**Inspection robot: a self-driving wheeled base with a robot arm that carries a camera**

**Who needs it and why**
- A service company looks after switches and boarding gear on a maglev line, and builds its own field equipment.
- Staff now walk the line at night to photograph this machinery. The robot drives the taped routes itself and repeats taught arm motions.

**What it must do**
- Carry 5 kg on a tool flange to ISO 9409-1-50-4-M6.
- Take its last wrist axis 550 mm beyond its own front, 450 mm beyond either side, and 1,300 mm above the floor.
- Drive at 5 km/h or more, climb 7° ramps and cross 20 mm sills.
- Turn round in a hall 4 m wide.
- Work for 2 hours away from its dock, then recharge overnight with nobody present.

**Limits when travelling**
- 1,300 mm long, 750 mm wide and 1,200 mm high, arm and camera included.
- 160 kg at most.

**Surroundings and safety**
- 0 to 40 °C, with showers on open platforms.
- People walk beside it. It needs an emergency stop to ISO 13850, halts within 1 m from full speed, and restarts only on command.
- When dead, it can be pushed, towed and strapped down.
- It is easy to see, with its machinery covered.

**Repair**
- The company's own workshop strips and repairs every drive, including those in the arm, from stocked parts.

**Volume and cost**
- 10 a year.
- A middle-priced machine: uptime comes before purchase price, but tooling must suit the volume.

**Who makes it**
- The company's own equipment works, with welding, machining, sheet metal and assembly. Its suppliers cover castings, forgings, plastics mouldings, printed parts, springs, gears, rubber, circuit boards, extrusions and coatings.

## Design

**What the brief asks of the arm and the base**

The arm sets most of the loads. With both links straight and the wrist turned for the greatest lever, the flange lies about 0.91 m from the shoulder. There 5 kg asks 5 × 9.81 × 0.91 = 45 N m. The arm's own weight raises that to an estimated 117 N m.

I budget 120 kg for the robot, but the pieces add up to about 138 kg, so I calculate with 143 kg laden. A 7° ramp with 2% rolling resistance then needs 143 × 9.81 × (0.122 + 0.02) = 199 N.

**Where the arm stands**

An arm amidships, say 300 mm behind the front axle, would spend 526 mm of its 875 mm reach getting past the nose. That leaves 349 mm, and 550 is asked. I put its axis 16 mm behind the front axle, which leaves 633 mm. The tall hood with the electronics goes behind it.

The price is that the shoulder meets the louvre beyond a base range of 240°. The arm serves the front and both sides, not the rear.

Reaching sideways, it tips the robot with about 117 N m. The rest of the carrier, about 115 kg, resists with 115 × 9.81 × 0.24 = 271 N m about the tyre line.

**Steered wheels or castors**

Two driven wheels with castors would turn on the spot. But a 125 mm castor carrying half the weight needs about 760 N to mount a 20 mm sill, and the drives give 2 × 50 / 0.142 = 704 N at peak. A 284 mm tyre needs about 420 N. So the robot has four such tyres, the rear pair driven and the front pair steered. At 34° inner and 24° outer lock it turns within about 3.3 m.

Each rear gear motor is rated at 18 N m, and the ramp asks 14. At 112 rpm the robot does 6 km/h.

The front wheels hang on two equal wishbones a side. They stay upright and keep their track to about 3 mm a side while moving 28 mm up and 14 mm down. The rear wheels ride on trailing arms and move 10 mm each way.

Turning both front tyres at standstill takes an estimated 27 N m at the kingpins, or 23 N m at the steering gear at full lock. The worm gear gives 20 rated and 40 at peak. It is self-locking, so a sill cannot turn the wheels.

**Six joints in two sizes**

A bought arm would save design work, but its joints are usually exchanged whole, and the workshop must repair them. I build the joints round bought hollow strain wave reducers, frameless motors, brakes and encoders.

One size throughout would simplify stock. The large joint's bought parts weigh 2.96 kg against 0.87 kg for the small. Three large wrists would add 3 × 2.09 × 9.81 × 0.81 = 50 N m at the shoulder, 167 in all, and its peak is 150. So base, shoulder and elbow are large, and the wrists small.

- **Shoulder:** at 13 A the motor gives 13 × 0.13 × 100 × 0.7 = 118 N m against 117. The reducer is rated at 87, with a mean limit of 140.
- **Elbow:** about 50 N m of 87.
- **Base:** it lifts nothing on level ground. Its roller bearing takes about 120 N m of tilt and allows 258.
- **Wrist 1:** about 9 N m, over the rated 7.8 but under the peak of 28.
- **Wrist 2:** the load asks 5 × 9.81 × 0.095 = 4.7 N m.
- **Wrist 3:** 7.8 N m holds 5 kg up to 159 mm off its axis.

The links are 6061 tubes of 84 and 72 mm with 3 mm walls. At its bored ends the larger sees about 9 MPa, and three times that at the pin holes, where 6061-T6 bears about 95 in fatigue. So the joints' diameters set its size, not strength. Links join by a spigot, a dowel and radial screws under a rubber band.

**One path for the arm's load**

No cover carries the arm. Its foot stands on a 15 mm aluminium plate, on two bearers across a frame of 30 mm slot profile. Six posts take the load to welded rails of 30 × 30 × 3 steel tube. Slot profile above lets the company move equipment, while welded steel below takes the wheels' shocks. The rear bulkhead, which bears the rear dampers, is S355.

**Power, and stopping it**

Two sealed 12 V, 35 Ah lead batteries store 840 Wh low between the axles. At an estimated 200 W average and 70% usable charge they last nearly 3 hours. Lithium would be lighter, but the mass limit does not force it, and lead needs no cell monitoring. A 300 W wireless receiver charges through the hood, with no open contacts to foul.

The stop button sits in a recess in the roof. It drops two contactors in series and the arm's safe torque off, so the brakes close. A separate reset button must be pressed before anything moves. A lockable breaker under the tail cuts all loads.

**Wires inside, one conduit outside**

Supply and data run from joint to joint through the hollow shafts. The small shafts have a 6 mm bore, so the camera's 12 mm conduit cannot follow. It runs outside through two smooth eyes, from a spring reel that pays out 1.5 m. Base and wrists draw an estimated 1.4 m. That is too close for a guess: the draw must be worked out over all joint ranges, and a longer reel or narrower ranges chosen if it grows.

**Making ten a year**

- **Hood, nose, deck and tub:** vacuum formed in 3 mm ABS, then routed. Injection tools would never pay back. Forming asks for one even wall and no built-in bosses, so printed PA12 blocks are bonded inside for the screws.
- **Small covers and trim:** printed in PA12, with no tools.
- **Joint housings and elbow:** milled from 6061 blocks, because ten to twenty of a kind do not justify casting patterns. Pockets open toward the ends, with corners for a 20 mm cutter.
- **Cans, flanges and shafts:** turned, so that bearing seats and pilots run true.
- **Brackets, bulkheads and suspension plates:** laser cut, and bent where needed.

The lidars, computer, converters, wheels, dampers and wheel drives are bought.

**Building and servicing it**

The frame is welded first, then suspension, steering, low electrics and upper frame follow. Tub and tail pan go on before the arm. Each joint is built as a cartridge and slid into its housing. The arm's foot is bolted down alone, and the finished arm lowered into it. Nose and deck close round it from front and rear, and come off without it.

Batteries slide out sideways, once hood, side covers, plugs and clamp are off.

**Check against the brief**

- **5 kg on the ISO flange:** to be tested. With the load's centre at the flange, the shoulder has 1% in hand at its continuous current. A centre 50 mm further out can ask 2.5 N m more, and is then held only for a short time at full reach. Shoulder and wrist 1 run above their reducers' rated torque at full reach, which costs life. So both reducers must be in stock, and for longer holds the controller must close the shoulder's brake: its 2.2 N m at the motor bear 2.2 × 100 = 220 N m at the joint.
- **Reach:** met: 633 mm ahead (550 asked), about 550 to each side (450), 1,503 high (1,300).
- **Taped routes and taught motions:** to be tested. A line sensor reads the tape, and each joint has an encoder on its motor and one on its output.
- **Speed and ramp:** met: 6 km/h where 5 is asked, and 14 of 18 N m.
- **20 mm sill:** motor torque suffices; grip is to be tested. 420 N on a rear load of about 700 asks a grip of 0.6. If wet tyres slip, the tape must meet sills at a slant, one tyre at a time.
- **Turning in 4 m:** met, about 3.3 m.
- **Length:** met, about 1,140 mm of 1,300, to the tip of the lens.
- **Width:** met, 646 mm of 750, and about 660 at full lock.
- **Height:** met, about 1,060 mm of 1,200, at the conduit's loop.
- **Mass:** met by the sum of the pieces, 138 kg of 160; to be weighed.
- **2 hours' work, overnight charge:** to be tested.
- **0 to 40 °C and showers:** to be tested. The body sheds rain but is open at the wheels, so the wheel controller, breaker and reset button are IP65. The second contactor and the fuse block beside them have no such rating. Spray there can start a fire, so both must be bought sealed to IP65 too, and their heat be checked. Steering motor, line sensor and wheel drives must be ordered proof against spray.
- **ISO 13850, and 1 m stop:** to be tested. There is one stop button, and from the front it lies behind the arm. Someone caught there may not reach it, so the nose needs a second one in the same circuit. Stopping in 1 m takes at least 1.4 m/s², which down a 7° ramp is 370 N. Only the rear tyres brake, and that is over half their load, so the controller must drive slower downhill.
- **Restart only on command:** met by the reset button.
- **Pushing, towing, strapping:** met in part, by freewheel levers and three welded eyes, but only along the course at which the steering stopped. The worm gear locks it, so to turn a dead robot its front must be lifted. That is some 70 kg, too much for hands: the worm needs a hand crank, and the frame a push bar, as the covers are not handles. The bar must unplug, because the hood slides off to the rear.
- **Visible, covered machinery:** met, with yellow covers. They are not handles.
- **Own repair:** met in the arm, but stator and can, and rotor and shaft, are bonded and stocked as pairs. Missed for the wheel drives and the steering gear, which are bought complete and exchanged whole. Both kinds must come from makers who sell their inner parts singly, perhaps at a higher price.
- **Tooling for 10 a year:** met: the large covers need forming tools, and nothing needs an injection or casting mould.
- **Cost:** not costed; parts and hours must be priced before release.

The model that follows does not have these changes yet. All of them must be made before release.

design.py (build123d, millimetres) builds the pieces and their assembly, and ends with product, the parts list, where each made piece names the folder of its shop programs. Its other words: bodies: what moves as one, the first standing still; joins: how the copies of a body hold; joints: a tree, each at 0 in the pose drawn; stops: copies that meet at the end of a range; loops: pins that close a linkage; couples: gears, screws, belts and cables; rolls: how it runs on the floor; springs: their two ends; cables: drawn only; order: each copy with the way it comes from, and how far; show: about six seconds of the product at work; along: threaded on before the wire is fixed; yearly: how many are made in a year; spec: the ratings, loads, sizes and flows of such a product; drives: what moves each axis; tools: tool points with their payload; tolerances: datums, sizes and fits that matter, by piece. Part 1 of 6:

FILE: design.py
"""Maglev equipment inspection robot: a four-wheel carrier with a six-axis camera arm.

x is the robot's left, y runs rearward from the front axle, z is up.
"""
import math
from collections import defaultdict, namedtuple
from functools import cache
from typing import NamedTuple

from build123d import *


# ---- Covers
SKIN = 3  # formed ABS wall
BOND = 0.15  # glue line
DECK, BELT, FLOOR = 565, 338, 116  # heights of the arm deck, the nose's lower edge and the underside
NOSE_PULL, DECK_END = 13, 225  # the nose leaves its tool leaning forward; the deck's rear edge
SEAM_Y, SEAM_Z, SEAM_GAP = 16, 458, 1  # the seams between nose and deck, and between deck and side covers
DOOR_X, DOOR_END = 215, 350  # each side cover goes on down the tub's side, and is the battery's door
DOOR_SCREW_X, DOOR_SCREW_Y, DOOR_SCREW_Z, DOOR_TAB, DOOR_PEG = 286.5, (110, 205), 447, (200, 280), (6, 32, 348)  # under the trim and the hood; under the floor; the peg's diameter, y and z
NOSE_BOW, CHIN_BOW, HOOD_BOW = 0.2, 0.1, 0.17  # sweep of each end in plan
# z, half width, front, corner
NOSE_ROWS = ((200, 294, -188, 82), (338, 290, -214, 82), (390, 289, -223, 82), (450, 287, -226, 82), (510, 284, -219, 82),
             (543, 277, -206, 80), (558, 265, -188, 74), (564, 245, -162, 66), (DECK, 222, -135, 56))
# z, chin's half width, front, chin's corner, wheel arch, half width
TUB_ROWS = ((FLOOR, 124, -104, 18, 214, 246), (118, 136, -117, 22, 202, 258), (130, 142, -127, 28, 195, 267), (180, 145, -143, 30, 191, 273),
            (240, 151, -162, 30, 174, 279), (285, 170, -176, 32, 142, 283), (315, 195, -186, 34, 104, 285), (345, 236, -195, 34, 50, 287))
WAIST, TUB_END = 16, 440  # the chin narrows by this toward the arch; the tub's rear edge
TUB_CUTS = ((112, 330, -88, 135), (DOOR_X, 330, -88, DOOR_END))  # openings for the front suspension and the batteries: x from and to, y from and to
LINER_FOOT, LINER_SCREW_Y = 275, (-60, -5)  # the liners close the top of these openings
LINER_NOTCH = (100, 15)  # width and height of the room in which the upper wishbone rises
PAN_ROWS = ((FLOOR, 150, 728, 20), (119, 160, 739, 26), (132, 165, 751, 30), (180, 167, 768, 34), (250, 168, 773, 34))  # z, half width, rear, corner
PAN_FRONT, PAN_TAB, PAN_WINDOW = 722, 675, (140, 92, 169)  # the window for isolator, reset button and lashing eye: width, height, z
MUD_X, MUD_Y, MUD_Z, MUD_GAP = 192, (441, 765), (192, 313), 10  # rear mudguards: inner wall, front and rear, lower edge and top, room for the trim to slide past
MUD_EAR, MUD_FOOT = (135, 304), (220, 428)  # their screws in the rear bulkhead (x, z) and in the tub's floor (x, y)
# z at the pivot line, slope to the rear, half width, rear, corner; the skirt's rear corners are fuller, and pass the tyres by 10
HOOD_ROWS = ((-150, 0, 310, 735, 80), (120, 0, 313, 782, 80), (215, 0, 315, 795, 80), (330, 1, 317, 805, 105), (440, 4, 317, 805, 105),
             (520, 6.5, 306, 793, 105), (610, 10, 287, 752, 105), (690, 13, 266, 700, 100), (732, 14.5, 252, 665, 92),
             (750, 15, 237, 632, 80), (756, 15, 218, 600, 68), (757, 15, 196, 566, 56))
HOOD_PIVOT, HOOD_TAPER, ROOF_Z, ROOF_SLOPE = 230, 0.038, 757, 15
HOOD_ELBOW, HOOD_HEEL, HEM_SLOPE = (164, 437), (397, 140), 9  # corners of the hood's edge as (y, z); its lower edge rises to the rear
TRIM_ELBOW, TRIM_HEEL, TRIM_BROW, TRIM_DEPTH = (70, 442), 366, (210, 759), 13
TRIM_CORNERS = (20, 30)  # radii at its elbow and its heel
LAP, LAP_T = 20, 5  # the trim reaches this far under the hood's edge; the thickness of that lap and of the blocks' pads
PIN_PAD, SCREW_PAD, GUSSET_T = (110, 90), (90, 76), 5  # length and height of the pads that spread the hood's blocks over its wall
WELL_D, WELL_MOUTH, WELL_DEPTH = 160, 200, 14  # the arm's opening in the deck
LAMP_X, LAMP_Z, LAMP_W, LAMP_H = 204, 476, 34, 115
EYE_Z, EYE_D = 481, 80  # the lidar's recess in the nose
STOP_Y, STOP_WELL, STOP_DEPTH, DOME_Y, DOME_HOLE, DOME_DROP = 320, 84, 30, 585, 54, 49.5
DRAIN_AT, DRAIN_D, HOSE_BORE, HOSE_D, HOSE_END = 28, 6.5, 6, 9, (-298, 400, 345)  # the stop cup drains from its lowest point, inside the hood's right side
LIDAR_BODY, LIDAR_DOME, LIDAR_SEAL = 39, 51, 64  # its height to the shoulder, its dome, the foam ring on that shoulder
CRADLE, CRADLE_EAR, CRADLE_SCREW = (68, 48, 4), (62, -22), (52, 14)  # the roof lidar's cradle: inside, length, wall; its ears' end and height; their screws
TAIL_Z, TAIL_L, TAIL_H = 435, 380, 15
LAMP_BACK, LAMP_BOARD, LAMP_SCREWS = -168, (28, 100), 84  # the lamp board's plane, size and screw spacing
LENS_FACE, LENS_WALL, LENS_BOSS = 2.5, 2, (7, 11)  # the hollow lens: its opal face, its walls, diameter and length of its screw bosses
LOUVRE_FOOT, LOUVRE_T, SLAT_PITCH, SLAT_GAP, SLAT_COUNT, SLAT_FIRST = 147, 10, 23, 5, 7, 24
SLAT_TILT, RAIN_STRIP = 34, (440, 8, 8)  # the slots fall 10 degrees outward, and a strip on the deck's rear edge turns back what is blown in
DISC_D, DISC_FACE, DISC_T, CLIP_R = 178, 39, 3.5, 60

# ---- Arm
ARM_Y, SHOULDER_Z, FOOT_TO_SHOULDER = 16, 628, 163
UPPER_ARM, FOREARM, FLANGE_OUT = 410, 370, 95
CONDUIT_D, CLIP_AT, CLIP_SLOPE = 12, (-9, 56), 42  # the outside cable, and its clip ahead of and above the fourth axis
GUIDE_BORE, GUIDE_WALL, GUIDE_W = 16, 4, 12  # the eyes that it slides through
CLIP_OUT, CLIP_ANGLES, CLIP_T = 18, (-62, 30), 4  # the clip's saddle: from the seam, its screws from the top, thickness
CONDUIT_POST, CONDUIT_POST_FOOT, CONDUIT_POST_SCREW = (-88, 4, 40), (16, 30, 6), 16  # its eye from the middle of the arm plate
LEAN, DIP = 36.5, 11.5
CAP_SLANT, CAP_WALL = 16, 2.5
GASKET_T, GASKET_GAP, GASKET_W = 2, 1.3, 2.8  # foam under each cap, squeezed by 35% when its bosses seat
BLEND, CUTTER_R = 8, 10  # where a side port meets its housing; the corners of milled pockets
ELBOW_POCKETS = (((32, 50), (52, 45), (62, 41), (72, 36), (82, 29)), ((34, 37), (64, 33)))  # depth and radius from each end
FIT, SPIGOT_PLAY, GLUE_PLAY, SEAT_PLAY = 0.04, 0.08, 0.2, 0.03  # off the diameter of a pilot, a link's spigot, a bonded plug and a bonded seat
PRESS, LIGHT_PRESS = 0.02, 0.01  # off the bore for a dowel or wheel bearing, and for a thin rotor bearing
BAND_T = 2.25
Port = namedtuple("Port", "name d spigot band count screw length rim")  # a seam: radial countersunk screws under a rubber band
PORT_L, PORT_M = Port("116", 116, 100, 10, 8, 4, 16, 8), Port("100", 100, 86, 10, 8, 4, 16, 8)
PORT_E, PORT_S = Port("88", 88, 74, 10, 8, 4, 16, 8), Port("76", 76, 62, 8, 6, 3, 12, 6.5)
SEAM_PIN, SEAM_PIN_OUT, ZERO_MARK = (3, 8), 2, (3, 1, 8)  # the dowel that clocks a seam, and how far it stands out; a housing's zero mark: diameter, depth, from the seam
LARGE_PORT_OUT, SMALL_PORT_OUT, LONG_PORT_OUT, ELBOW_IN, ELBOW_OUT, ELBOW_THROAT = 69, 47, 78, 62, 74, 6
UPPER_TUBE, FORE_TUBE, TUBE_WALL, TUBE_PLUG = 84, 72, 3, 25
BORED_WALL, CROSS_PIN = 2.5, (4, 6)  # each tube's ends are bored true, and two flush pins clock the flange and back its bond
FLARE = {PORT_M: (UPPER_TUBE, 16), PORT_E: (FORE_TUBE, 16), PORT_S: (FORE_TUBE, 8)}  # each tube flange: its tube, and the length of its flare
FOOT_D, FOOT_T, FOOT_PCD = 150, 12, 132
TOOL_D, TOOL_PCD, TOOL_RECESS, TOOL_PIN, TOOL_SOCKET = 63, 50, 31.5, 6, 25  # ISO 9409-1-50-4-M6
TOOL_BOARD, TOOL_POST = (46, 20), (2.5, 8)  # in the tool flange: diameter, radius of its posts; their M and length
TOOL_SOCKET_PITCH = 1  # M8 x 1, IEC 61076-2-104
FOOT_SOCKET, PILOT_SHANK = 35, 12  # height of the arm's socket on its foot; the camera's pilot in its bracket
CAMERA_X, SPOT_X, CAMERA_DROP, CAMERA_BACK = -20, -62, 42, 26  # from the middle of the tool flange


class Drive(NamedTuple):
    """One size of joint. z runs toward the output from the side port's axis."""
    name: str
    port: Port  # the seam that its output makes
    wall: float
    seam: float
    cap: tuple  # end, rim at the axis, radius of its screws, boss, number of screws, radius of its edge
    screw: tuple  # reducer screws: M, count, length in the flange, length in the output
    minor: float  # M of the cap and board screws
    flange: tuple  # reducer: diameter, thickness, bolt circle
    body: tuple  # reducer: diameter, depth behind the seat, output face ahead of it
    output: tuple  # reducer: diameter, bolt circle; output flange: web, collar
    inlet: tuple  # reducer's input end: diameter, bore, bolt circle, M, screw length, depth behind the seat
    motor: tuple  # stator diameter, stack, end winding, air gap diameter, rotor bore, stack's front behind the input end
    bearing: tuple  # name, bore, outside, width
    brake: tuple  # diameter, length, bolt circle, M, screw length
    tube: tuple  # cable tube: diameter, bore, bolt circle, M, screw length
    guide: tuple  # its bearing in the rotor shaft: name, bore, outside, width
    rings: tuple  # diameters of the motor's and the output's encoder ring
    board: tuple  # diameter, radius of its posts, bore
    amps: tuple  # what the drive gives its motor: without end, and at peak


# The reducers are ordered with their flange turned down to fit the housing, the small one with M2 in its input
LARGE = Drive("Large", PORT_L, 4, 69, (70, 44, 50, 9, 4, 10), (4, 12, 20, 10), 3, (110, 9, 102), (90, 27.5, 21), (76, 57, 5, 104), (42, 29, 35.5, 3, 10, 33.5),
              (85, 23, 5.5, 63, 51, 1), ("6805", 25, 37, 7), (68, 16, 58, 3, 16), (18, 12.5, 32, 3, 8), ("6702", 15, 21, 4), (52, 34), (88, 39, 16), (13, 16.5))
SMALL = Drive("Small", PORT_S, 3.5, 48, (59, 30, 31.6, 7.5, 3, 6), (3, 8, 16, 8), 2.5, (70, 7, 64), (54, 26, 19), (45, 34, 4, 65), (27, 14, 20, 2, 8, 32.5),
              (50, 8, 4, 35, 26, 2.5), ("6802", 15, 24, 5), (39, 11, 32, 2, 12), (10, 6, 19, 2, 6), ("MR128", 8, 12, 3.5), (36, 22), (54, 23, 10), (3, 4.8))
RATIO, INLET_SCREWS, CAN_FLANGE, CAN_WALL, BOARD_T = 100, 6, 3, 7, 1.6
HEAD, HEAD_T, READ_GAP, RING_PITCH, SET_SCREW = 5, 1, 0.5, 4, (2, 4)  # the encoder heads under the board; from one ring's face to the other's

# ---- Carrier
TYRE_D, TYRE_W, RIM_D, WHEELBASE, FRONT_TRACK, REAR_TRACK = 284, 75, 152, 596, 490, 480
AXLE_Z, HUB_D, HUB_FLANGE, HUB_PCD, WEB_T, AXLE_D = TYRE_D / 2, 44, 90, 68, 4, 17
TUBE, TUBE_T, RAIL_X, RAIL_Y, PLATE_T, ARM_T = 30, 3, 85, (-85, 720), 5, 10
RAIL_Z = FLOOR + SKIN + TUBE / 2
RAIL_TOP = RAIL_Z + TUBE / 2
CROSS_Y, BEAM_Y, BEAM_L, TUB_SCREW_Y, PAN_SCREW_Y = (15, 273, 705), 355, 110, (-30, 120, 410), 690
GUARD_D, GUARD_X, GUARD_Y, GUARD_BEND = 20, 60, (-25, -103), 30
PIN_D, PIVOT_GAP, PIVOT_D, LUG_RISE, EYE_W, END_PLAY = 10, 80, 22, 25, 20, 0.2
WISHBONE_X, WISHBONE_Z, UPRIGHT_X, WISHBONE_EYE, FRONT_TOWER_X = 35, (172, 236), 158, 120, 75  # two equal wishbones, one over the other: the wheel stays upright and keeps its track
FORK_GAP, FORK_EYE, UPRIGHT_D, UPRIGHT_RING, SPRING_ROOM = 40, 15, 18, 34, 50  # between a wishbone's eyes; their length; the upright's tubes, and its plate round them; the upper wishbone's opening
KINGPIN_X, KINGPIN_D, BOSS_D, BOSS_Z, KNUCKLE_D, KNUCKLE_Z, FLATS = 195, 20, 36, (162.5, 209.5), 32, 124, 14
Bush = namedtuple("Bush", "d wall length flange")
PIVOT_BUSH, KINGPIN_BUSH = Bush(PIN_D, 1, 12, 18), Bush(KINGPIN_D, 1.5, 11.5, 30)
STEER_Z, BALL_Y, OUTER_BALL_X, INNER_BALL_X, LEVER_HUB = 211, 90, 175, 12, 36
PITMAN_L, PITMAN_W, STEER_RANGE = 70, 24, 37  # shorter than the steering arms: the gear feels 0.8 of a kingpin's torque, and the wheels lock at 34 and 24 degrees
SHELF_Y, SHELF_SIZE, STOP_PIN, STOP_PIN_AT = -84, (120, 84), 12, 52  # the steering motor's face, and its shelf's width and height; the stop pins and how far down the pitman arm they meet it
BALL_Z = 178  # the tie rods lie level like the wishbones, so that a bump hardly steers
PITMAN_Z = BALL_Z + PITMAN_L
CHEEK, LASHING, LASHING_AT = (25, 40, 24), (36, 20, 24), (-62, 10, 146)  # the angle beside a rear damper's eye; a lashing eye: width, hole, reach; the front ones' y, the rear one's x and z
RELEASE_AT, RELEASE_L, RELEASE_SWING = (61, 56, -4), 56, 35  # each wheel drive's freewheel lever, from the axle; it is reached from under the tail
TRAIL_Y, TRAIL_Z, TRAIL_X, TRAIL_PIVOT_X, REAR_EYE = BEAM_Y + TUBE / 2 + LUG_RISE, 134, 176, 160, (690, 155)
DAMPER_L, DAMPER_STROKE, SPRING_SEAT, SPRING_L, SPRING_D = 160, 15, 24, 100, 42
FRONT_SAG = 5  # the front dampers stand this far out from the middle of their stroke
FRONT_SPRING, REAR_SPRING = (6, 8, 117), (4.5, 7, 118)  # wire, active coils, free length
BATTERY, BATTERY_Y, BATTERY_GAP, TRAY_T = (195, 130, 165), CROSS_Y[1], 16, 3
BATTERY_ROOM, BATTERY_PAD, PAD_X, STUD_SLEEVE = 4.5, (50, 18, 6), (50, 160), (11.5, 18, 168)  # room at each wall and hook, and the sponge in it: batteries 2 over or under size are held alike
STUD_D, STUD_HOLE, STUD_TIP, STUD_WELD = 12, 9, (3, 17), 22  # the clamp's stud: shank, its foot's hole, its M6 end below and above the batteries' top, the tray's hole round its weld
TERMINAL_FUSE, CONNECTOR, CONNECTOR_Z, CONNECTOR_EAR, POLE_GAP = (32, 32, 24), (64, 38, 21), 354, 26, 19  # each battery's fuse and two-pole connector
PROFILE, FRAME_TOP, FRAME_Y = 30, 420, (-115, 720)  # slot 8 profile with a core for M8
FRAME_Z = FRAME_TOP - PROFILE / 2
POST_Y, SPACER_Y, WING_Y, STUB_Y, WING_L, WING_END, BEARER_Y = (-70, 175, 625), (-100, 385, 705), (315, 455), 665, 125, 495, (-40, 72)
WING_X = RAIL_X + PROFILE + WING_L
ARM_PLATE, SHEET = (200, 160, SHOULDER_Z - FOOT_TO_SHOULDER - FRAME_TOP - PROFILE), 3
SENSOR_WINDOW = (104, 22, CROSS_Y[0] + TUBE / 2 + 12.5)  # in the floor of the tub, under the line sensor: length, width, y
DECK_SCREW, DECK_WEB_Y, HOOD_SCREW, NOSE_SCREW, LIDAR_Y = (150, 192), 212, (180, 752), (262, -97), -150
NOSE_BLOCK_H, NOSE_SEAT, NOSE_BRACKET_X = 20, (110, -160, 548), (20, 55)  # the nose lies on its bracket's top flange: half width, front, height; that bracket's screws in the frame
REEL, REEL_AT, REEL_DRUM, REEL_SCREWS = (150, 54), (130, 478), 58, 30  # the conduit's reel: diameter, height; y and z of its underside; radius of its turns; its screws' spacing
EQUIPMENT_PLATE, EQUIPMENT_T, EQUIPMENT_SCREW_Y, CONTROL_TRAY_Y = (215, 255, 610), 6, (270, 480), (348, 608, 690)
PROP_Y, PROP_X, PROP_LEG, PROP_NOTCH, PROP_BEND, BUFFER = 293.5, 85, 40, 455, 7.5, (20, 15, 18)  # the prop under the stop button; its rubber feet: diameter, height, stud
RECEIVER, RECEIVER_Y = (24, 140, 120), 385
REAR_WALL_Y, RESET_AT, KNOB_D, PANEL_HOLE = REAR_EYE[0] + LUG_RISE, (45, 185), 40, 22.3  # 22.3 is the panel hole of IEC 60947-5-1
REAR_WINDOW = (60, 170, 80)  # in the rear bulkhead: width below, width above, height
UPPER, LOWER, REAR = "equipment plate", "control tray", "rear bulkhead"
CONTACTOR_UNIT = ("two-pole DC contactor unit, 150 A, 12 V coil, with mirror contact, timed precharge and a 30 A fused outlet", "black plastic", 550, 50, 90, 60)
# Cased units: as sold, finish, grams, width, length, height, x, y (z on the bulkhead), where, sockets
UNITS = {
    "Arm controller": ("robot arm controller, 48 V DC 500 W, CAN with its terminator, Ethernet, safe torque off and braking resistor", "dark grey paint", 3800, 190, 150, 120, -112, 385, UPPER, 4),
    "Charging box": ("wireless charging rectifier and battery charger, 24 V 300 W", "black paint", 1800, 150, 150, 55, 135, 385, UPPER, 2),
    "Navigation computer": ("fanless navigation computer 12 V 40 W, with inertial sensor, Ethernet switch and wireless link", "grey paint", 1500, 150, 90, 60, -135, 545, UPPER, 6),
    "Arm converter": ("DC converter 24 V to 48 V, 600 W, fused", "aluminium", 900, 70, 90, 45, -10, 545, UPPER, 2),
    "Sensor converter": ("DC converter 24 V to 12 V, 120 W, with fused outlets", "aluminium", 350, 50, 90, 35, 60, 545, UPPER, 8),
    "Safety relay": ("two-channel safety relay 12 V, three 6 A outputs, with feedback loop and monitored manual reset", "yellow plastic", 250, 45, 90, 95, 120, 545, UPPER, 6),
    "Contactor": (*CONTACTOR_UNIT, 180, 545, UPPER, 6),
    "Second Contactor": (*CONTACTOR_UNIT, 40, 405, LOWER, 6),
    "Fuse block": ("covered two-pole junction block 150 A, with two 20 A fused outlets", "black plastic", 220, 50, 70, 40, -40, 405, LOWER, 6),
    "Wheel controller": ("three-channel motor controller 24 V, 2 x 40 A and 15 A for 10 s, with brake outputs and CAN, IP65", "aluminium", 1100, 120, 120, 50, 0, 536, LOWER, 9),
    "Main breaker": ("two-pole 80 A battery circuit breaker with lockable rotary handle, low-voltage trip and two 15 A fused outlets, 24 V DC, IP65", "red plastic", 450, 50, 70, 60, -30, RESET_AT[1], REAR, 6)}
unit_piece = lambda name: name.removeprefix("Second ")


# ======================================================================== Helpers
X, Y, Z, ORIGIN = Vector(1, 0, 0), Vector(0, 1, 0), Vector(0, 0, 1), Vector(0, 0, 0)
ON_Z = (Align.CENTER, Align.CENTER, Align.MIN)
sin, cos, tan = (lambda a, f=f: f(math.radians(a)) for f in (math.sin, math.cos, math.tan))


def frame(origin, z=Z, x=None):
    """A place whose z (and x) point as given."""
    z = Vector(z)
    return Plane(origin=origin, z_dir=z, x_dir=x or (X if abs(z.normalized().X) < 0.9 else Y)).location


def spot(place, x=0.0, y=0.0, z=0.0):
    return (place * Pos(x, y, z)).position


def way(place, direction=Z):
    return spot(place, *direction) - place.position


def even(rows, count):
    """Rows at even steps, on curves that pass through the given ones and never overshoot them."""
    steps = [math.sqrt(math.dist(a, b)) for a, b in zip(rows, rows[1:])]
    rates = [[(v - u) / h for u, v in zip(a, b)] for a, b, h in zip(rows, rows[1:], steps)]
    slopes = [rates[0], *([2 * p * q / (p + q) if p * q > 0 else 0 for p, q in zip(a, b)] for a, b in zip(rates, rates[1:])), rates[-1]]
    out = []
    for i in range(count):
        s, k = i * sum(steps) / (count - 1), 0
        while k < len(steps) - 1 and s > steps[k]:
            s, k = s - steps[k], k + 1
        t, h = s / steps[k], steps[k]
        out.append([(1 + 2 * t) * (1 - t) ** 2 * a + t * (1 - t) ** 2 * h * p + t * t * (3 - 2 * t) * b + t * t * (t - 1) * h * q
                    for a, b, p, q in zip(rows[k], rows[k + 1], slopes[k], slopes[k + 1])])
    return out


def blended(half, z, slope=0.0):
    """A closed symmetric outline from the corners (x, y, reach) of its left half, front to rear: four points to each corner and each straight."""
    corners = [*half, *((-x, y, r) for x, y, r in reversed(half) if x)]
    at = [Vector(x, y, z - (y - HOOD_PIVOT) * tan(slope)) for x, y, _ in corners]
    ends = [[v + (n - v).normalized() * c[2] for n in (at[k - 1], at[(k + 1) % len(at)])] for k, (v, c) in enumerate(zip(at, corners))]
    points = []
    for k, (v, (a, b)) in enumerate(zip(at, ends)):
        points += [a * (1 - t) ** 2 + v * (2 * t * (1 - t)) + b * t * t for t in (0, 0.25, 0.5, 0.75)]
        points += [b + (ends[(k + 1) % len(at)][0] - b) * t for t in (0, 0.25, 0.5, 0.75)]
    return points


def sections(grid, wall, closed):
    """The outlines of a shell as wires, set in by wall square to its surface. Row `closed` is the rim of its flat face."""
    along = lambda a, p, b: ((p - a) * ((b - p).length / (p - a).length) + (b - p) * ((p - a).length / (b - p).length))
    wires, last = [], len(grid) - 1
    for i, row in enumerate(grid):
        moved = []
        for j, p in enumerate(row):
            ahead = along(row[j - 1], p, row[(j + 1) % len(row)])
            up = along(grid[i - 1][j], p, grid[i + 1][j]) if 0 < i < last else Z
            out = ahead.cross(up)
            if i == closed % len(grid):
                out = (row[len(row) // 3] - row[0]).cross(row[2 * len(row) // 3] - row[0]) * (1 if i else -1)
            moved.append(p - out.normalized() * wall)
        moved.append(moved[0])
        wires.append(Wire([Edge.make_spline(moved[k:k + 5], parameters=[0, 1, 2, 3, 4]) for k in range(0, len(row), 4)]))
    return wires


def prism(plane, points, a, b):
    """The polygon on that plane, from a to b along its normal."""
    with BuildPart() as p:
        with BuildSketch(plane.offset(a)):
            Polygon(*points, align=None)
        extrude(amount=b - a, dir=plane.z_dir)
    return p.part


def outline(*corners, plane=Plane.XY):
    """A face from its corners (u, v), or (u, v, radius) where one is rounded."""
    with BuildSketch() as s:
        Polygon(*(c[:2] for c in corners), align=None)
        for u, v, radius in (c for c in corners if len(c) == 3):
            fillet(s.vertices().sort_by_distance((u, v, 0))[0], radius)
    face = s.sketch.face()
    return plane * (face if face.normal_at().Z > 0 else -face)


def half_section(*corners):
    """The section (r, z) of a round piece."""
    return outline(*corners, plane=Plane.XZ)


def sleeve(inner, outer, z0, z1):
    return half_section((inner / 2, z0), (outer / 2, z0), (outer / 2, z1), (inner / 2, z1))


def bent(plane, *path, t=SHEET, radius=SHEET):
    """The section of a bent sheet: its middle line (u, v), bent to that inside radius."""
    points = [Vector(*p) for p in path]
    ways = [(b - a).normalized() for a, b in zip(points, points[1:])]
    sides = []
    for s in (1, -1):
        side = [tuple(points[0] + Z.cross(ways[0]) * (s * t / 2))[:2]]
        for p, a, b in zip(points[1:], ways, ways[1:]):
            side.append((*tuple(p + Z.cross(a + b) * (s * t / 2 / (1 + a.dot(b))))[:2], radius if s * a.cross(b).Z > 0 else radius + t))
        sides.append(side + [tuple(points[-1] + Z.cross(ways[-1]) * (s * t / 2))[:2]])
    return outline(*sides[0], *reversed(sides[1]), plane=plane)


PITCH = {2: 0.4, 2.5: 0.45, 3: 0.5, 4: 0.7, 5: 0.8, 6: 1, 8: 1.25, 10: 1.5, 12: 1.75}
CLEAR = {2: 2.4, 2.5: 2.9, 3: 3.4, 4: 4.5, 5: 5.5, 6: 6.6, 8: 9, 10: 11}


class Bore(NamedTuple):
    """A hole, as the model, the thread list and the programs all take it. rise: how far a round or slanted face stands above its mouth."""
    at: tuple
    along: Vector
    d: float
    depth: float
    pitch: float = 0
    sink: float = 0
    counter: tuple = None
    ream: bool = False
    through: bool = False
    rise: float = 0

    @property
    def drill(self):
        return self.d - self.pitch

    @property
    def drilled(self):
        return self.depth + 3 * self.pitch * (not self.through)


def tapped(at, along, m, depth, **words):
    return Bore(at, along, m, depth, PITCH[m], **words)


def clear(at, along, m, depth, **words):
    return Bore(at, along, CLEAR[m], depth, through=True, **words)


RIVET_NUT = {4: (6, 6.9, 8.7, 4.5), 6: (9, 9.9, 11.2, 6.5)}  # hole, head, length as set, thread


def riveted(at, along, m, depth):
    """The countersunk hole for a rivet nut, where the wall is too thin for a thread."""
    return Bore(at, along, RIVET_NUT[m][0], depth, sink=RIVET_NUT[m][1], through=True)


def ring_of(count, pcd, z, start=0.5):
    return [(pcd / 2 * cos(a), pcd / 2 * sin(a), z) for a in (360 * (k + start) / count for k in range(count))]


@cache
def hole_body(h):
    r, small = h.d / 2, (h.drill - 0.2 * h.ream) / 2
    if h.counter:
        points = [(h.counter[0] / 2, -h.rise), (h.counter[0] / 2, h.counter[1]), (r, h.counter[1])]
    elif h.sink:
        points = [(h.sink / 2 + h.rise, -h.rise), (r, h.sink / 2 - r)]
    else:
        points = [(r, -h.rise)]
    if h.through:
        points += [(r, h.depth + h.rise), (0, h.depth + h.rise)]
    elif h.d:
        end = h.drilled + h.ream
        points += [(r, h.depth), *([(small, h.depth), (small, end)] if end > h.depth else []), (0, end + small / tan(70))]
    with BuildPart() as p:
        revolve(half_section((0, -h.rise), *points))
    return p.part


def drill(holes):
    """Cuts the holes from the piece that is being built."""
    add([frame(h.at, h.along) * hole_body(h._replace(at=0, along=0)) for h in holes], mode=Mode.SUBTRACT)


def threads(holes):
    return [{"male": False, "d": h.d, "pitch": h.pitch, "from": list(Vector(h.at) + h.along * (h.counter[1] if h.counter else 0)), "to": list(Vector(h.at) + h.along * h.depth)}
            for h in holes if h.pitch]


def male(m, z0, z1, pitch=None):
    return [{"male": True, "d": m, "pitch": pitch or PITCH[m], "from": [0, 0, z0], "to": [0, 0, z1]}]


def round_piece(section, holes=()):
    with BuildPart() as p:
        revolve(section)
        if holes:
            drill(holes)
    return p.part


# ======================================================================== Standard parts
CAP_HEAD = {2: (3.8, 1.5), 2.5: (4.5, 2), 3: (5.5, 2.5), 4: (7, 3), 5: (8.5, 4), 6: (10, 5), 8: (13, 6)}  # head, key
HEX_HEAD = {8: (13, 5.3)}  # flats, height
BUTTON_HEAD, TAPPING_HEAD = {5: (9.5, 2.75, 3), 6: (10.5, 3.3, 4), 8: (14, 4.4, 5)}, {2.9: (5.6, 2.4), 4.2: (8, 3.1)}
NUT = {("ISO10511", 4): (7, 5), ("ISO10511", 6): (10, 6.9), ("ISO10511", 8): (13, 9.2), ("ISO10511", 12): (18, 13.8), ("ISO4035", 6): (10, 3), ("ISO4035", 8): (13, 4)}  # flats, height
WASHERS = {"Washer M5": ("ISO7089 M5", 5.3, 10, 1), "Washer M6": ("ISO7089 M6", 6.4, 12, 1.6), "Washer M12": ("ISO7089 M12", 13, 24, 2.5),
           "Thick washer M12": ("hardened washer DIN 6340, 13 x 35 x 5", 13, 35, 5), "Large washer M8": ("large washer ISO 7093, 8.4 x 24 x 2", 8.4, 24, 2)}  # as sold, bore, outside, thickness


@cache
def make_screw(standard, m, length):
    r = m / 2
    if standard == "ISO4762":
        (d, key), top = CAP_HEAD[m], m
        head = [(r, 0), (d / 2, 0), (d / 2, top)]
    elif standard == "ISO4026":
        key, top, head = 0.45 * m, 0, [(r, 0)]
    elif standard == "ISO10642":
        key, top = {3: 2, 4: 2.5}[m], 0
        head = [(r, -0.62 * m), (1.12 * m, 0)]
    else:
        d, top, key = BUTTON_HEAD[m] if standard == "ISO7380" else (*TAPPING_HEAD[m], m / 2)
        head = [(r, 0), (d / 2, 0), (d / 2, 0.2 * top), (0.42 * d, 0.6 * top), (0.24 * d + 0.4, top)]
    with BuildPart() as p:
        revolve(half_section((0, -length), (0.8 * r, -length), (r, 0.2 * r - length), *head, (0, top)))
        with BuildSketch(Plane.XY.offset(top)):
            RegularPolygon(key / 2, 6, major_radius=False)
        extrude(amount=-0.4 * m, mode=Mode.SUBTRACT)
    return p.part


def make_hex_bolt(m, length):
    flats, head = HEX_HEAD[m]
    with BuildPart() as p:
        revolve(half_section((0, -length), (0.4 * m, -length), (m / 2, 0.1 * m - length), (m / 2, 0), (0, 0)))
        with BuildSketch():
            RegularPolygon(flats / 2, 6, major_radius=False)
        extrude(amount=head)
    return p.part


@cache
def make_nut(standard, m):
    flats, height = NUT[standard, m]
    with BuildPart() as p:
        with BuildSketch():
            RegularPolygon(flats / 2, 6, major_radius=False)
        extrude(amount=height * (0.74 if standard == "ISO10511" else 1))
        Cylinder(0.45 * flats, height, align=ON_Z)
        Hole(m / 2)
    return p.part


@cache
def make_ring(inner, outer, z0, z1):
    """Washers, bearing rings, tubes, rods and pins."""
    return round_piece(sleeve(inner, outer, z0, z1))


@cache
def make_dowel(d, length):
    r, c = d / 2, d / 10
    return round_piece(half_section((0, 0), (r - c, 0), (r, c), (r, length - c), (r - c, length), (0, length)))


def make_washer(name):
    _, bore, outside, t = WASHERS[name]
    return make_ring(bore, outside, 0, t)


def bearing_ring(size, outer):
    _, bore, outside, width = size
    split_at = bore + 0.32 * (outside - bore)
    return make_ring(split_at + 0.1, outside, 0, width) if outer else make_ring(bore, split_at, 0, width)


@cache
def make_bush(bush):
    """A flanged composite bush, its flange on z = 0."""
    bore, outside, t, end = bush.d / 2 + 0.02, bush.d / 2 + bush.wall, bush.wall, bush.wall - bush.length
    return round_piece(half_section((bore, t), (bush.flange / 2, t), (bush.flange / 2, 0), (outside, 0), (outside, end), (bore, end)))


def rivet_nut_thread(m):
    _, _, length, thread = RIVET_NUT[m]
    return [tapped((0, 0, thread - length), -Z, m, thread, through=True)]


@cache
def make_rivet_nut(m):
    """Its head is flush at z = 0; the bulge behind the wall is left out"""
    hole, head, length, thread = RIVET_NUT[m]
    shank = m / 2 + 0.3
    return round_piece(half_section((shank, 0), (head / 2, 0), (hole / 2, (hole - head) / 2), (hole / 2, -length), (m / 2, -length), (m / 2, thread - length), (shank, thread - length)))


CLINCH_NUT = (8.7, 0.9, 11, 4)  # M6: its shank's diameter and length, its body's


def make_clinch_nut():
    shank, sunk, body, height = CLINCH_NUT
    return round_piece(half_section((3, -sunk), (shank / 2, -sunk), (shank / 2, 0), (body / 2, 0), (body / 2, height), (3, height)))


@cache
def make_shoulder_screw(length):
    with BuildPart() as p:  # ISO 7379
        revolve(half_section((0, 7), (8, 7), (8, 0), (PIN_D / 2 - 0.015, 0), (PIN_D / 2 - 0.015, -length), (4, -length), (4, -length - 13), (0, -length - 13)))
        with BuildSketch(Plane.XY.offset(7)):
            RegularPolygon(2.5, 6, major_radius=False)
        extrude(amount=-4, mode=Mode.SUBTRACT)
    return p.part


@cache
def make_flange_bolt():
    with BuildPart() as p:  # DIN 6921 M10 x 20
        revolve(half_section((0, -20), (4, -20), (5, -19), (5, 0), (11.15, 0), (11.15, 1.5), (7, 3.4), (0, 3.4)))
        with BuildSketch(Plane.XY.offset(1.5)):
            RegularPolygon(7.5, 6, major_radius=False)
        extrude(amount=7.7)
    return p.part


SLOT_NUT_HOLE = [tapped((0, 0, -0.5), -Z, 6, 6.5, through=True)]


@cache
def make_slot_nut():
    """z = 0 is the profile's face; the slot runs along y."""
    half = [(3.9, -0.5), (3.9, -2.2), (6.5, -2.2), (6.5, -4), (3.6, -7)]
    with BuildPart() as p:
        add(prism(Plane.XZ, half + [(-x, z) for x, z in reversed(half)], -10, 10))
        drill(SLOT_NUT_HOLE)
    return p.part


# ======================================================================== Covers
def nose_plan(z, half, front, corner, back=480):
    apex = front - 0.3 * half * NOSE_BOW
    return blended([(0, apex, 0.6 * half * math.hypot(1, NOSE_BOW)), (half, apex + half * NOSE_BOW, corner), (half, back, 30)], z)


def tub_plan(z, chin, front, corner, arch, half):
    apex, waist = front - 0.25 * chin * CHIN_BOW, chin - WAIST
    return blended([(0, apex, 0.5 * chin), (chin, apex + chin * CHIN_BOW, corner), (waist, arch, 0.35 * (half - waist)), (half, arch, 18),
                    (half, TUB_END + 100 - arch / 5, 30)], z)


def hood_plan(z, slope, half, rear, corner, front=-260):
    width = lambda y: half - (y - HOOD_PIVOT) * HOOD_TAPER
    end = width(rear)
    apex = rear + 0.25 * end * HOOD_BOW
    return blended([(width(front), front, 40), (end, apex - end * HOOD_BOW, corner), (0, apex, 0.5 * end)], z, slope)


@cache
def nose_body(wall=0.0):
    """The nose as a solid, set in by wall, with the dished seat of the arm's opening."""
    dish = (WELL_MOUTH - WELL_D) / 2 + 8
    shift = wall * tan(math.degrees(math.atan2(WELL_DEPTH, dish)) / 2)
    with BuildPart() as p:
        add(Solid.make_loft(sections([nose_plan(*r) for r in even(NOSE_ROWS, 44)], wall, -1)))
        with Locations((0, ARM_Y, DECK - wall - WELL_DEPTH)):
            Cone(WELL_MOUTH / 2 - dish + shift, WELL_MOUTH / 2 + dish + shift, 2 * WELL_DEPTH, align=ON_Z, mode=Mode.SUBTRACT)
        rings = [e for e in p.edges().filter_by(GeomType.CIRCLE) if e.radius > WELL_MOUTH / 2 - dish - 1]
        fillet(max(rings, key=lambda e: e.radius), 30 - wall)
    return p.part


@cache
def tub_body(wall=0.0):
    return Solid.make_loft(sections([tub_plan(*r) for r in even(TUB_ROWS, 24)], wall, 0))


@cache
def hood_body(wall=0.0):
    return Solid.make_loft(sections([hood_plan(*r) for r in even(HOOD_ROWS, 50)], wall, -1))


NOSE_FACE = Plane.XZ.offset(210)
ROOF = Plane(origin=(0, HOOD_PIVOT, ROOF_Z), x_dir=X, z_dir=(0, sin(ROOF_SLOPE), cos(ROOF_SLOPE)))
on_roof = lambda y: (y - HOOD_PIVOT) / cos(ROOF_SLOPE)
STOP, DOME = (ROOF.location * Pos(0, on_roof(y), 0) for y in (STOP_Y, DOME_Y))
TAIL = Plane(origin=(0, 800, TAIL_Z), x_dir=X, z_dir=ROOF.y_dir)
HOOD_BROW = (HOOD_ELBOW[0] + 400 * sin(ROOF_SLOPE), HOOD_ELBOW[1] + 400 * cos(ROOF_SLOPE))
HOOD_HEM = (HOOD_HEEL[0] + 500 * cos(HEM_SLOPE), HOOD_HEEL[1] + 500 * sin(HEM_SLOPE))
DECK_HOLES = [Bore((s * DECK_SCREW[0], DECK_SCREW[1], DECK), -Z, 7, SKIN, through=True) for s in (1, -1)]


def block(low, high):
    with BuildPart() as p:
        with Locations(low):
            Box(*(Vector(high) - Vector(low)), align=Align.MIN)
    return p.part


@cache
def nose_shell():
    """Nose, deck and the upper part of the side covers are cut from this one skin."""
    with BuildPart() as p:
        add(nose_body())
        add(nose_body(SKIN), mode=Mode.SUBTRACT)
        add(block((-400, -300, BELT), (400, DECK_END, DECK + 10)), mode=Mode.INTERSECT)
        with Locations((0, ARM_Y, DECK)):
            Cylinder(WELL_D / 2, 80, mode=Mode.SUBTRACT)
    return p.part


@cache
def make_deck():
    with BuildPart() as p:
        add(nose_shell())
        add(block((-400, SEAM_Y + SEAM_GAP / 2, SEAM_Z + SEAM_GAP / 2), (400, 400, DECK + 5)), mode=Mode.INTERSECT)
        drill(DECK_HOLES)
    return p.part


@cache
def make_nose():
    with BuildPart() as p:
        add(nose_shell())
        split(bisect_by=Plane.XZ.offset(SEAM_GAP / 2 - SEAM_Y))
        with BuildSketch(NOSE_FACE):
            with Locations((LAMP_X, LAMP_Z), (-LAMP_X, LAMP_Z)):
                SlotOverall(LAMP_H, LAMP_W, rotation=90)
            with Locations((0, EYE_Z)):
                Circle(EYE_D / 2)
        extrude(amount=60, both=True, mode=Mode.SUBTRACT)
    return p.part


@cache
def make_well_strip():
    """Lines the arm's opening, where the conduit rubs"""
    r, top, lip, t = WELL_D / 2, DECK - 10, 5, 1.2
    low = top - SKIN - 0.35
    return round_piece(half_section((r - t, top + 0.6), (r + lip, top + lip / 2 + t), (r + lip, top + lip / 2), (r, top), (r, low), (r + lip, low + lip / 2), (r + lip, low + lip / 2 - t), (r - t, low - t - 0.6)))


def make_rain_strip(): return block((-RAIN_STRIP[0] / 2, -RAIN_STRIP[1], 0), (RAIN_STRIP[0] / 2, 0, RAIN_STRIP[2]))


def tub_rim():
    """The tub's flange in plan: just inside the nose's lower edge."""
    z, half, front, corner = NOSE_ROWS[1]
    points = nose_plan(0, half - 1, front + 1, corner, TUB_END + 80)
    points.append(points[0])
    return Face(Wire([Edge.make_bezier(points[k], points[k + 2] * 2 - (points[k] + points[k + 4]) / 2, points[k + 4]) for k in range(0, len(points) - 1, 4)]))


def tub_opening(side):
    with BuildSketch() as s:
        for x0, x1, y0, y1 in TUB_CUTS:
            with Locations((side * (x0 + x1) / 2, (y0 + y1) / 2)):
                Rectangle(x1 - x0, y1 - y0)
        fillet(s.vertices(), 20)
    return s.sketch


TUB_HOLES = [Bore((s * RAIL_X, y, FLOOR), Z, 6.6, SKIN, through=True) for s in (1, -1) for y in TUB_SCREW_Y]
TUB_FLOOR_HOLES = [Bore((s * x, y, FLOOR), Z, 5, SKIN, through=True) for x, y in (DOOR_TAB, MUD_FOOT) for s in (1, -1)]
TUB_RIM_HOLES = [clear((s * NOSE_SCREW[0], NOSE_SCREW[1], BELT - SKIN), Z, 6, SKIN) for s in (1, -1)]


@cache
def tub_shell():
    with BuildPart() as p:
        add(tub_body())
        with Locations((0, 300, BELT - SKIN)):
            Box(700, 1200, 5, align=ON_Z)
        fillet(p.faces().filter_by(Plane.XY).sort_by(Axis.Z)[1].inner_wires()[0].edges(), 2)
        add(tub_body(SKIN), mode=Mode.SUBTRACT)
    return p.part


@cache
def make_tub():
    with BuildPart() as p:
        add(tub_shell())
        with BuildSketch():
            add(tub_rim())
            with Locations((0, TUB_END)):
                Rectangle(800, 300, align=(Align.CENTER, Align.MIN), mode=Mode.SUBTRACT)
            add([tub_opening(1), tub_opening(-1)], mode=Mode.SUBTRACT)
            with Locations((0, SENSOR_WINDOW[2])):
                SlotOverall(*SENSOR_WINDOW[:2], mode=Mode.SUBTRACT)
        extrude(amount=BELT, dir=Z, mode=Mode.INTERSECT)
        drill(TUB_HOLES + TUB_FLOOR_HOLES + TUB_RIM_HOLES)
    return p.part


LINER_HOLES = [Bore((NOSE_SCREW[0], y, BELT - SKIN), Z, 5, SKIN, through=True) for y in LINER_SCREW_Y]


@cache
def tub_cutout():
    """The tub's shape within its left opening."""
    with BuildPart() as p:
        add(tub_shell())
        with BuildSketch():
            add(tub_opening(1))
            offset(amount=-SEAM_GAP)
            add(tub_rim(), mode=Mode.INTERSECT)
        extrude(amount=BELT, dir=Z, mode=Mode.INTERSECT)
    return p.part


@cache
def arch_liner(left):
    """Carries the tub's shape on over a front wheel, and comes off without it."""
    with BuildPart() as p:
        add(tub_cutout())
        split(bisect_by=Plane.XY.offset(LINER_FOOT))
        with BuildSketch(Plane.YZ):
            with Locations((0, LINER_FOOT)):
                RectangleRounded(LINER_NOTCH[0], 2 * LINER_NOTCH[1], 10)
        extrude(amount=DOOR_X, mode=Mode.SUBTRACT)
        add(block((DOOR_X, SEAM_Y - SEAM_GAP / 2, 0), (400, 400, DECK)), mode=Mode.SUBTRACT)
        drill(LINER_HOLES)
        if not left:
            mirror(about=Plane.YZ, mode=Mode.REPLACE)
    return p.part


def make_left_arch_liner(): return arch_liner(True)
def make_right_arch_liner(): return arch_liner(False)


DOOR_HOLES = [Bore((DOOR_SCREW_X + 1, y, DOOR_SCREW_Z), -X, 5, SKIN + 2, counter=(9, 1), through=True, rise=1) for y in DOOR_SCREW_Y]


@cache
def side_cover(left):
    """Comes off sideways once the hood is off. A peg holds its front, and a tab lies on the tub's floor."""
    (x, y), (peg, *peg_at), floor = DOOR_TAB, DOOR_PEG, FLOOR + SKIN
    with BuildPart() as p:
        add(tub_cutout())
        add(nose_shell())
        add(block((DOOR_X + SEAM_GAP + 0.1, SEAM_Y + SEAM_GAP / 2, 0), (400, 400, SEAM_Z - SEAM_GAP / 2)), mode=Mode.INTERSECT)
        add(prism(Plane.XZ, [(x - 8, floor), (DOOR_X + 2, floor), (DOOR_X + 2, floor - 1), (DOOR_X + 22, floor - 1), (DOOR_X + 6, floor + 14), (x - 8, floor + 14)], -y - 12, -y + 12))
        with Locations(frame((NOSE_ROWS[1][1] - 1.5, *peg_at), -X)):
            add(make_dowel(peg, 16))
        drill([*DOOR_HOLES, Bore((x, y, floor), Z, 3.4, 14, through=True)])
        if not left:
            mirror(about=Plane.YZ, mode=Mode.REPLACE)
    return p.part


def make_left_side_cover(): return side_cover(True)
def make_right_side_cover(): return side_cover(False)


MUD_EAR_HOLE = clear((MUD_EAR[0], REAR_WALL_Y + PLATE_T + 4, MUD_EAR[1]), -Y, 5, 4)


@cache
def mudguard(left):
    """Walls a rear tyre off from the batteries and the electrics."""
    (front, rear), (low, top), (x, y), floor = MUD_Y, MUD_Z, MUD_FOOT, FLOOR + SKIN
    arch = lambda t: outline((front + t, floor - t), (front + t, top - t, 90 - t), (rear + t, top - t), (rear + t, floor - t), plane=Plane.YZ.offset(MUD_X + t))
    with BuildPart() as p:
        extrude(arch(0), amount=130)
        extrude(arch(SKIN), amount=130, mode=Mode.SUBTRACT)
        add(prism(Plane.YZ, [(front + SKIN, floor - 1), (rear + 1, floor - 1), (rear + 1, low), (front + 85, low), (front + 40, floor + 20), (front + SKIN, floor + 20)], MUD_X - 1, MUD_X + 10), mode=Mode.SUBTRACT)
        add(prism(Plane.XZ, [(250, floor - 1), (330, floor - 1), (330, floor + 40), (272, floor + 40)], -front - 10, 1 - front), mode=Mode.SUBTRACT)
        add(hood_body(SKIN + MUD_GAP), mode=Mode.INTERSECT)
        add(block((x - 12, y - 8, floor), (x + 12, front + 1, floor + 14)))
        add(block((MUD_EAR[0] - 10, REAR_WALL_Y + PLATE_T, 2 * MUD_EAR[1] - top), (MUD_X + 1, REAR_WALL_Y + PLATE_T + 4, top)))
        drill([MUD_EAR_HOLE, Bore((x, y, floor), Z, 3.4, 14, through=True)])
        if not left:
            mirror(about=Plane.YZ, mode=Mode.REPLACE)
    return p.part


def make_left_mudguard(): return mudguard(True)
def make_right_mudguard(): return mudguard(False)


@cache
def make_hood():
    """Its origin lies on the roof, with z square to it."""
    own = ROOF.location.inverse()
    with BuildPart() as p:
        with Locations(own):
            add(hood_body())
            add(hood_body(SKIN), mode=Mode.SUBTRACT)
            add(prism(Plane.YZ, [HOOD_BROW, HOOD_ELBOW, HOOD_HEEL, HOOD_HEM, (HOOD_HEM[0], HOOD_BROW[1])], -400, 400), mode=Mode.INTERSECT)
        with BuildSketch():
            with Locations((0, on_roof(STOP_Y))):
                Circle(STOP_WELL / 2)
            with Locations((0, on_roof(DOME_Y))):
                Circle(DOME_HOLE / 2)
        extrude(amount=30, both=True, mode=Mode.SUBTRACT)
        with BuildSketch(own * TAIL.location):
            SlotOverall(TAIL_L, TAIL_H + 2 * BOND)
        extrude(amount=60, both=True, mode=Mode.SUBTRACT)
    return p.part


def hood_lining(blank):
    """What lies of that blank in the layer just inside the hood: a lap or a pad."""
    with BuildPart() as p:
        add(blank)
        add(hood_body(SKIN + BOND), mode=Mode.INTERSECT)
        add(hood_body(SKIN + LAP_T), mode=Mode.SUBTRACT)
    return p.part


def behind_edge(by):
    """The hood's front edge from brow to heel as (y, z), set back by so much."""
    brow, elbow, heel = (Vector(*corner) for corner in (HOOD_BROW, HOOD_ELBOW, HOOD_HEEL))
    upper, lower, hem = Z.cross(elbow - brow).normalized(), Z.cross(heel - elbow).normalized(), Vector(cos(HEM_SLOPE), sin(HEM_SLOPE)) if by > 0 else Vector(1, 0)
    return [(v.X, v.Y) for v in (brow + upper * by, elbow + (upper + lower) * (by / (1 + upper.dot(lower))), heel + hem * (by / hem.dot(lower)))]


# The blue trim is printed in four lengths, which are bonded to the hood on their laps
@cache
def trim_band():
    lean = Vector(*TRIM_BROW) - Vector(*TRIM_ELBOW)
    with BuildPart() as p:
        extrude(outline(*behind_edge(-BOND), (TRIM_HEEL, HOOD_HEEL[1], TRIM_CORNERS[1]), (*TRIM_ELBOW, TRIM_CORNERS[0]), tuple(Vector(*TRIM_BROW) + lean * 0.2)[:2], plane=Plane.YZ), amount=400)
        add(hood_body(), mode=Mode.INTERSECT)
        add(hood_body(TRIM_DEPTH), mode=Mode.SUBTRACT)
        add(hood_lining(prism(Plane.YZ, [*behind_edge(LAP), HOOD_HEEL, *behind_edge(-3)[::-1]], 0, 400)))
    return p.part


@cache
def trim(upper, left):
    mitre = Plane(origin=(0, *HOOD_ELBOW), x_dir=X, z_dir=X.cross(Vector(0, *HOOD_ELBOW) - Vector(0, *TRIM_ELBOW)))
    with BuildPart() as p:
        add(trim_band())
        split(bisect_by=mitre, keep=Keep.TOP if upper else Keep.BOTTOM)
        if not left:
            mirror(about=Plane.YZ, mode=Mode.REPLACE)
    return p.part


def make_left_upper_trim(): return trim(True, True)
def make_right_upper_trim(): return trim(True, False)
def make_left_lower_trim(): return trim(False, True)
def make_right_lower_trim(): return trim(False, False)


LOUVRE_LEAN = math.degrees(math.atan2(TRIM_BROW[0] - TRIM_ELBOW[0], TRIM_BROW[1] - TRIM_ELBOW[1]))
LOUVRE = Plane(origin=(0, LOUVRE_FOOT, DECK), x_dir=X, z_dir=(0, -cos(LOUVRE_LEAN), sin(LOUVRE_LEAN))).offset(-LOUVRE_T)  # its back
LOUVRE_EDGE = ((279, 5), (262, 85), (232, 187))  # half width and height of the panel's corners
LOUVRE_HOLES = [Bore((s * 100, SLAT_FIRST + k * SLAT_PITCH, 0), Z, 2.3, 7.5) for s in (1, -1) for k in (0.5, 4.5)]

def louvre_slots():
    """The middle of each slot, halfway through the panel, and its length."""
    (x0, y0), _, (x1, y1) = LOUVRE_EDGE
    return [(Vector(0, y, LOUVRE_T / 2), 2 * round(x0 + (x1 - x0) * (y - y0) / (y1 - y0) - 10)) for y in (SLAT_FIRST + k * SLAT_PITCH for k in range(SLAT_COUNT))]


@cache
def make_louvre_panel():
    with BuildPart() as p:
        with BuildSketch() as s:
            Polygon(*LOUVRE_EDGE, *((-x, y) for x, y in reversed(LOUVRE_EDGE)), align=None)
            fillet(s.vertices().group_by(Axis.Y)[-1], 35)
        extrude(amount=LOUVRE_T)
        for middle, length in louvre_slots():
            with BuildSketch(Plane(middle, X, (0, -sin(SLAT_TILT), cos(SLAT_TILT)))):
                SlotOverall(length, SLAT_GAP)
            extrude(amount=LOUVRE_T, both=True, mode=Mode.SUBTRACT)
        drill(LOUVRE_HOLES)
    return p.part


PAN_HOLES = [Bore((s * RAIL_X, PAN_SCREW_Y, FLOOR), Z, 6.6, SKIN, through=True) for s in (1, -1)]


@cache
def make_tail_pan():
    plan = lambda z, half, rear, corner: blended([(half, PAN_FRONT - 60, 10), (half, rear, corner)], z)
    outer, inner = (Solid.make_loft(sections([plan(*r) for r in even(PAN_ROWS, 12)], wall, 0)) for wall in (0, SKIN))
    with BuildPart() as p:
        add(outer)
        add(inner, mode=Mode.SUBTRACT)
        top = PAN_ROWS[-1][0] - 5
        add(prism(Plane.YZ, [(PAN_FRONT, FLOOR - 5), (800, FLOOR - 5), (800, top), (PAN_FRONT, top)], -200, 200), mode=Mode.INTERSECT)
        with Locations((0, PAN_TAB, FLOOR)):
            Box(2 * RAIL_X + TUBE, PAN_FRONT - PAN_TAB, SKIN, align=(Align.CENTER, Align.MIN, Align.MIN))
        with BuildSketch(Plane.XZ.offset(-PAN_FRONT)):
            with Locations((0, PAN_WINDOW[2])):
                RectangleRounded(*PAN_WINDOW[:2], 12)
        extrude(amount=-80, mode=Mode.SUBTRACT)
        drill(PAN_HOLES)
    return p.part


LENS_HOLES = [Bore((LAMP_X, LAMP_BACK, LAMP_Z + s * LAMP_SCREWS / 2), -Y, 2.4, 10) for s in (1, -1)]


@cache
def lens_solid(face, wall):
    """The lens as a solid, set in by so much at its face and at its sides and back."""
    with BuildPart() as p:
        with BuildSketch(Plane.XZ.offset(wall - LAMP_BACK)):
            with Locations((LAMP_X, LAMP_Z)):
                SlotOverall(LAMP_H - 2 * (BOND + wall), LAMP_W - 2 * (BOND + wall), rotation=90)
        extrude(amount=100)
        add(Pos(0, face, 0) * nose_body(-0.8), mode=Mode.INTERSECT)
    return p.part


@cache
def lamp_lens(left):
    with BuildPart() as p:
        add(lens_solid(0, 0))
        add(lens_solid(LENS_FACE, LENS_WALL), mode=Mode.SUBTRACT)
        with Locations(*(frame(h.at, h.along) for h in LENS_HOLES)):
            Cylinder(LENS_BOSS[0] / 2, LENS_BOSS[1], align=ON_Z)
        with BuildSketch(Plane(origin=(LAMP_X, LAMP_BACK, LAMP_Z), x_dir=X, z_dir=-Y)):
            RectangleRounded(LAMP_BOARD[0] - 3, LAMP_SCREWS - 10, 3)  # the LEDs' window
        extrude(amount=LENS_WALL, mode=Mode.SUBTRACT)
        drill(LENS_HOLES)
        if not left:
            mirror(about=Plane.YZ, mode=Mode.REPLACE)
    return p.part


def make_left_lamp_lens(): return lamp_lens(True)
def make_right_lamp_lens(): return lamp_lens(False)


LAMP_BOARD_HOLES = [Bore((0, s * LAMP_SCREWS / 2, 0), Z, 3.2, BOARD_T, through=True) for s in (1, -1)]


@cache
def make_lamp_board():
    with BuildPart() as p:
        with BuildSketch():
            SlotOverall(LAMP_BOARD[1], LAMP_BOARD[0], rotation=90)
        extrude(amount=BOARD_T)
        drill(LAMP_BOARD_HOLES)
    return p.part


@cache
def make_lidar_bezel():
    back = Plane(origin=(0, LIDAR_Y - LIDAR_BODY - GASKET_GAP, EYE_Z), x_dir=X, z_dir=-Y)
    with BuildPart() as p:
        with BuildSketch(NOSE_FACE):
            with Locations((0, EYE_Z)):
                Circle(EYE_D / 2 - BOND)
        extrude(amount=60, both=True)
        add(nose_body(), mode=Mode.INTERSECT)
        split(bisect_by=back)
        with Locations(back):
            Cone(DOME_HOLE / 2, EYE_D / 2 - 1, 40, align=ON_Z, mode=Mode.SUBTRACT)
    return p.part


def make_lidar_gasket():
    """Drawn as cut, with its sticky side on z = 0; bezel or collar sinks into it."""
    return make_ring(LIDAR_DOME + 0.4, LIDAR_SEAL, 0, GASKET_T)


CRADLE_EAR_HOLES = [clear((sx * CRADLE_SCREW[0], sy * CRADLE_SCREW[1], CRADLE_EAR[1] - CRADLE[2]), Z, 4, CRADLE[2]) for sx in (1, -1) for sy in (1, -1)]


@cache
def make_lidar_collar():
    """Bonded under the roof round the dome, with a pad on each side that the cradle is screwed to"""
    (inside, length, wall), (end, ear), low = CRADLE, CRADLE_EAR, LIDAR_BODY + GASKET_GAP - DOME_DROP
    with BuildPart() as p:
        add(block((-end, -length / 2, ear), (end, length / 2, 0)))
        add(block((-inside / 2 - wall, -length, ear), (inside / 2 + wall, length, low)), mode=Mode.SUBTRACT)
        revolve(sleeve(0, LIDAR_SEAL + 2, low, 0))
        Hole(DOME_HOLE / 2)
        add(DOME.inverse() * hood_body(SKIN + BOND), mode=Mode.INTERSECT)
        drill([Bore((*h.at[:2], ear), Z, 3.4, 14) for h in CRADLE_EAR_HOLES])
    return p.part


NIPPLE_END = -STOP_DEPTH - SKIN - 14


@cache
def make_stop_cup():
    r, floor = STOP_WELL / 2 - BOND, -STOP_DEPTH
    with BuildPart() as p:
        revolve(half_section((PANEL_HOLE / 2, floor), (r - 9, floor), (r - 2.5, 0, 2.5), (r, 0), (r, -SKIN - BOND), (r + 10, -SKIN - BOND), (r + 10, -2 * SKIN),
                             (r - 0.5, -2 * SKIN), (r - 6.5, floor - SKIN), (PANEL_HOLE / 2, floor - SKIN)))
        with Locations((0, DRAIN_AT, NIPPLE_END)):
            Cylinder(DRAIN_D / 2, floor - 1 - NIPPLE_END, align=ON_Z)
        drill([Bore((0, DRAIN_AT, floor), -Z, DRAIN_D - 2.5, floor - NIPPLE_END, sink=9, through=True)])
    return p.part
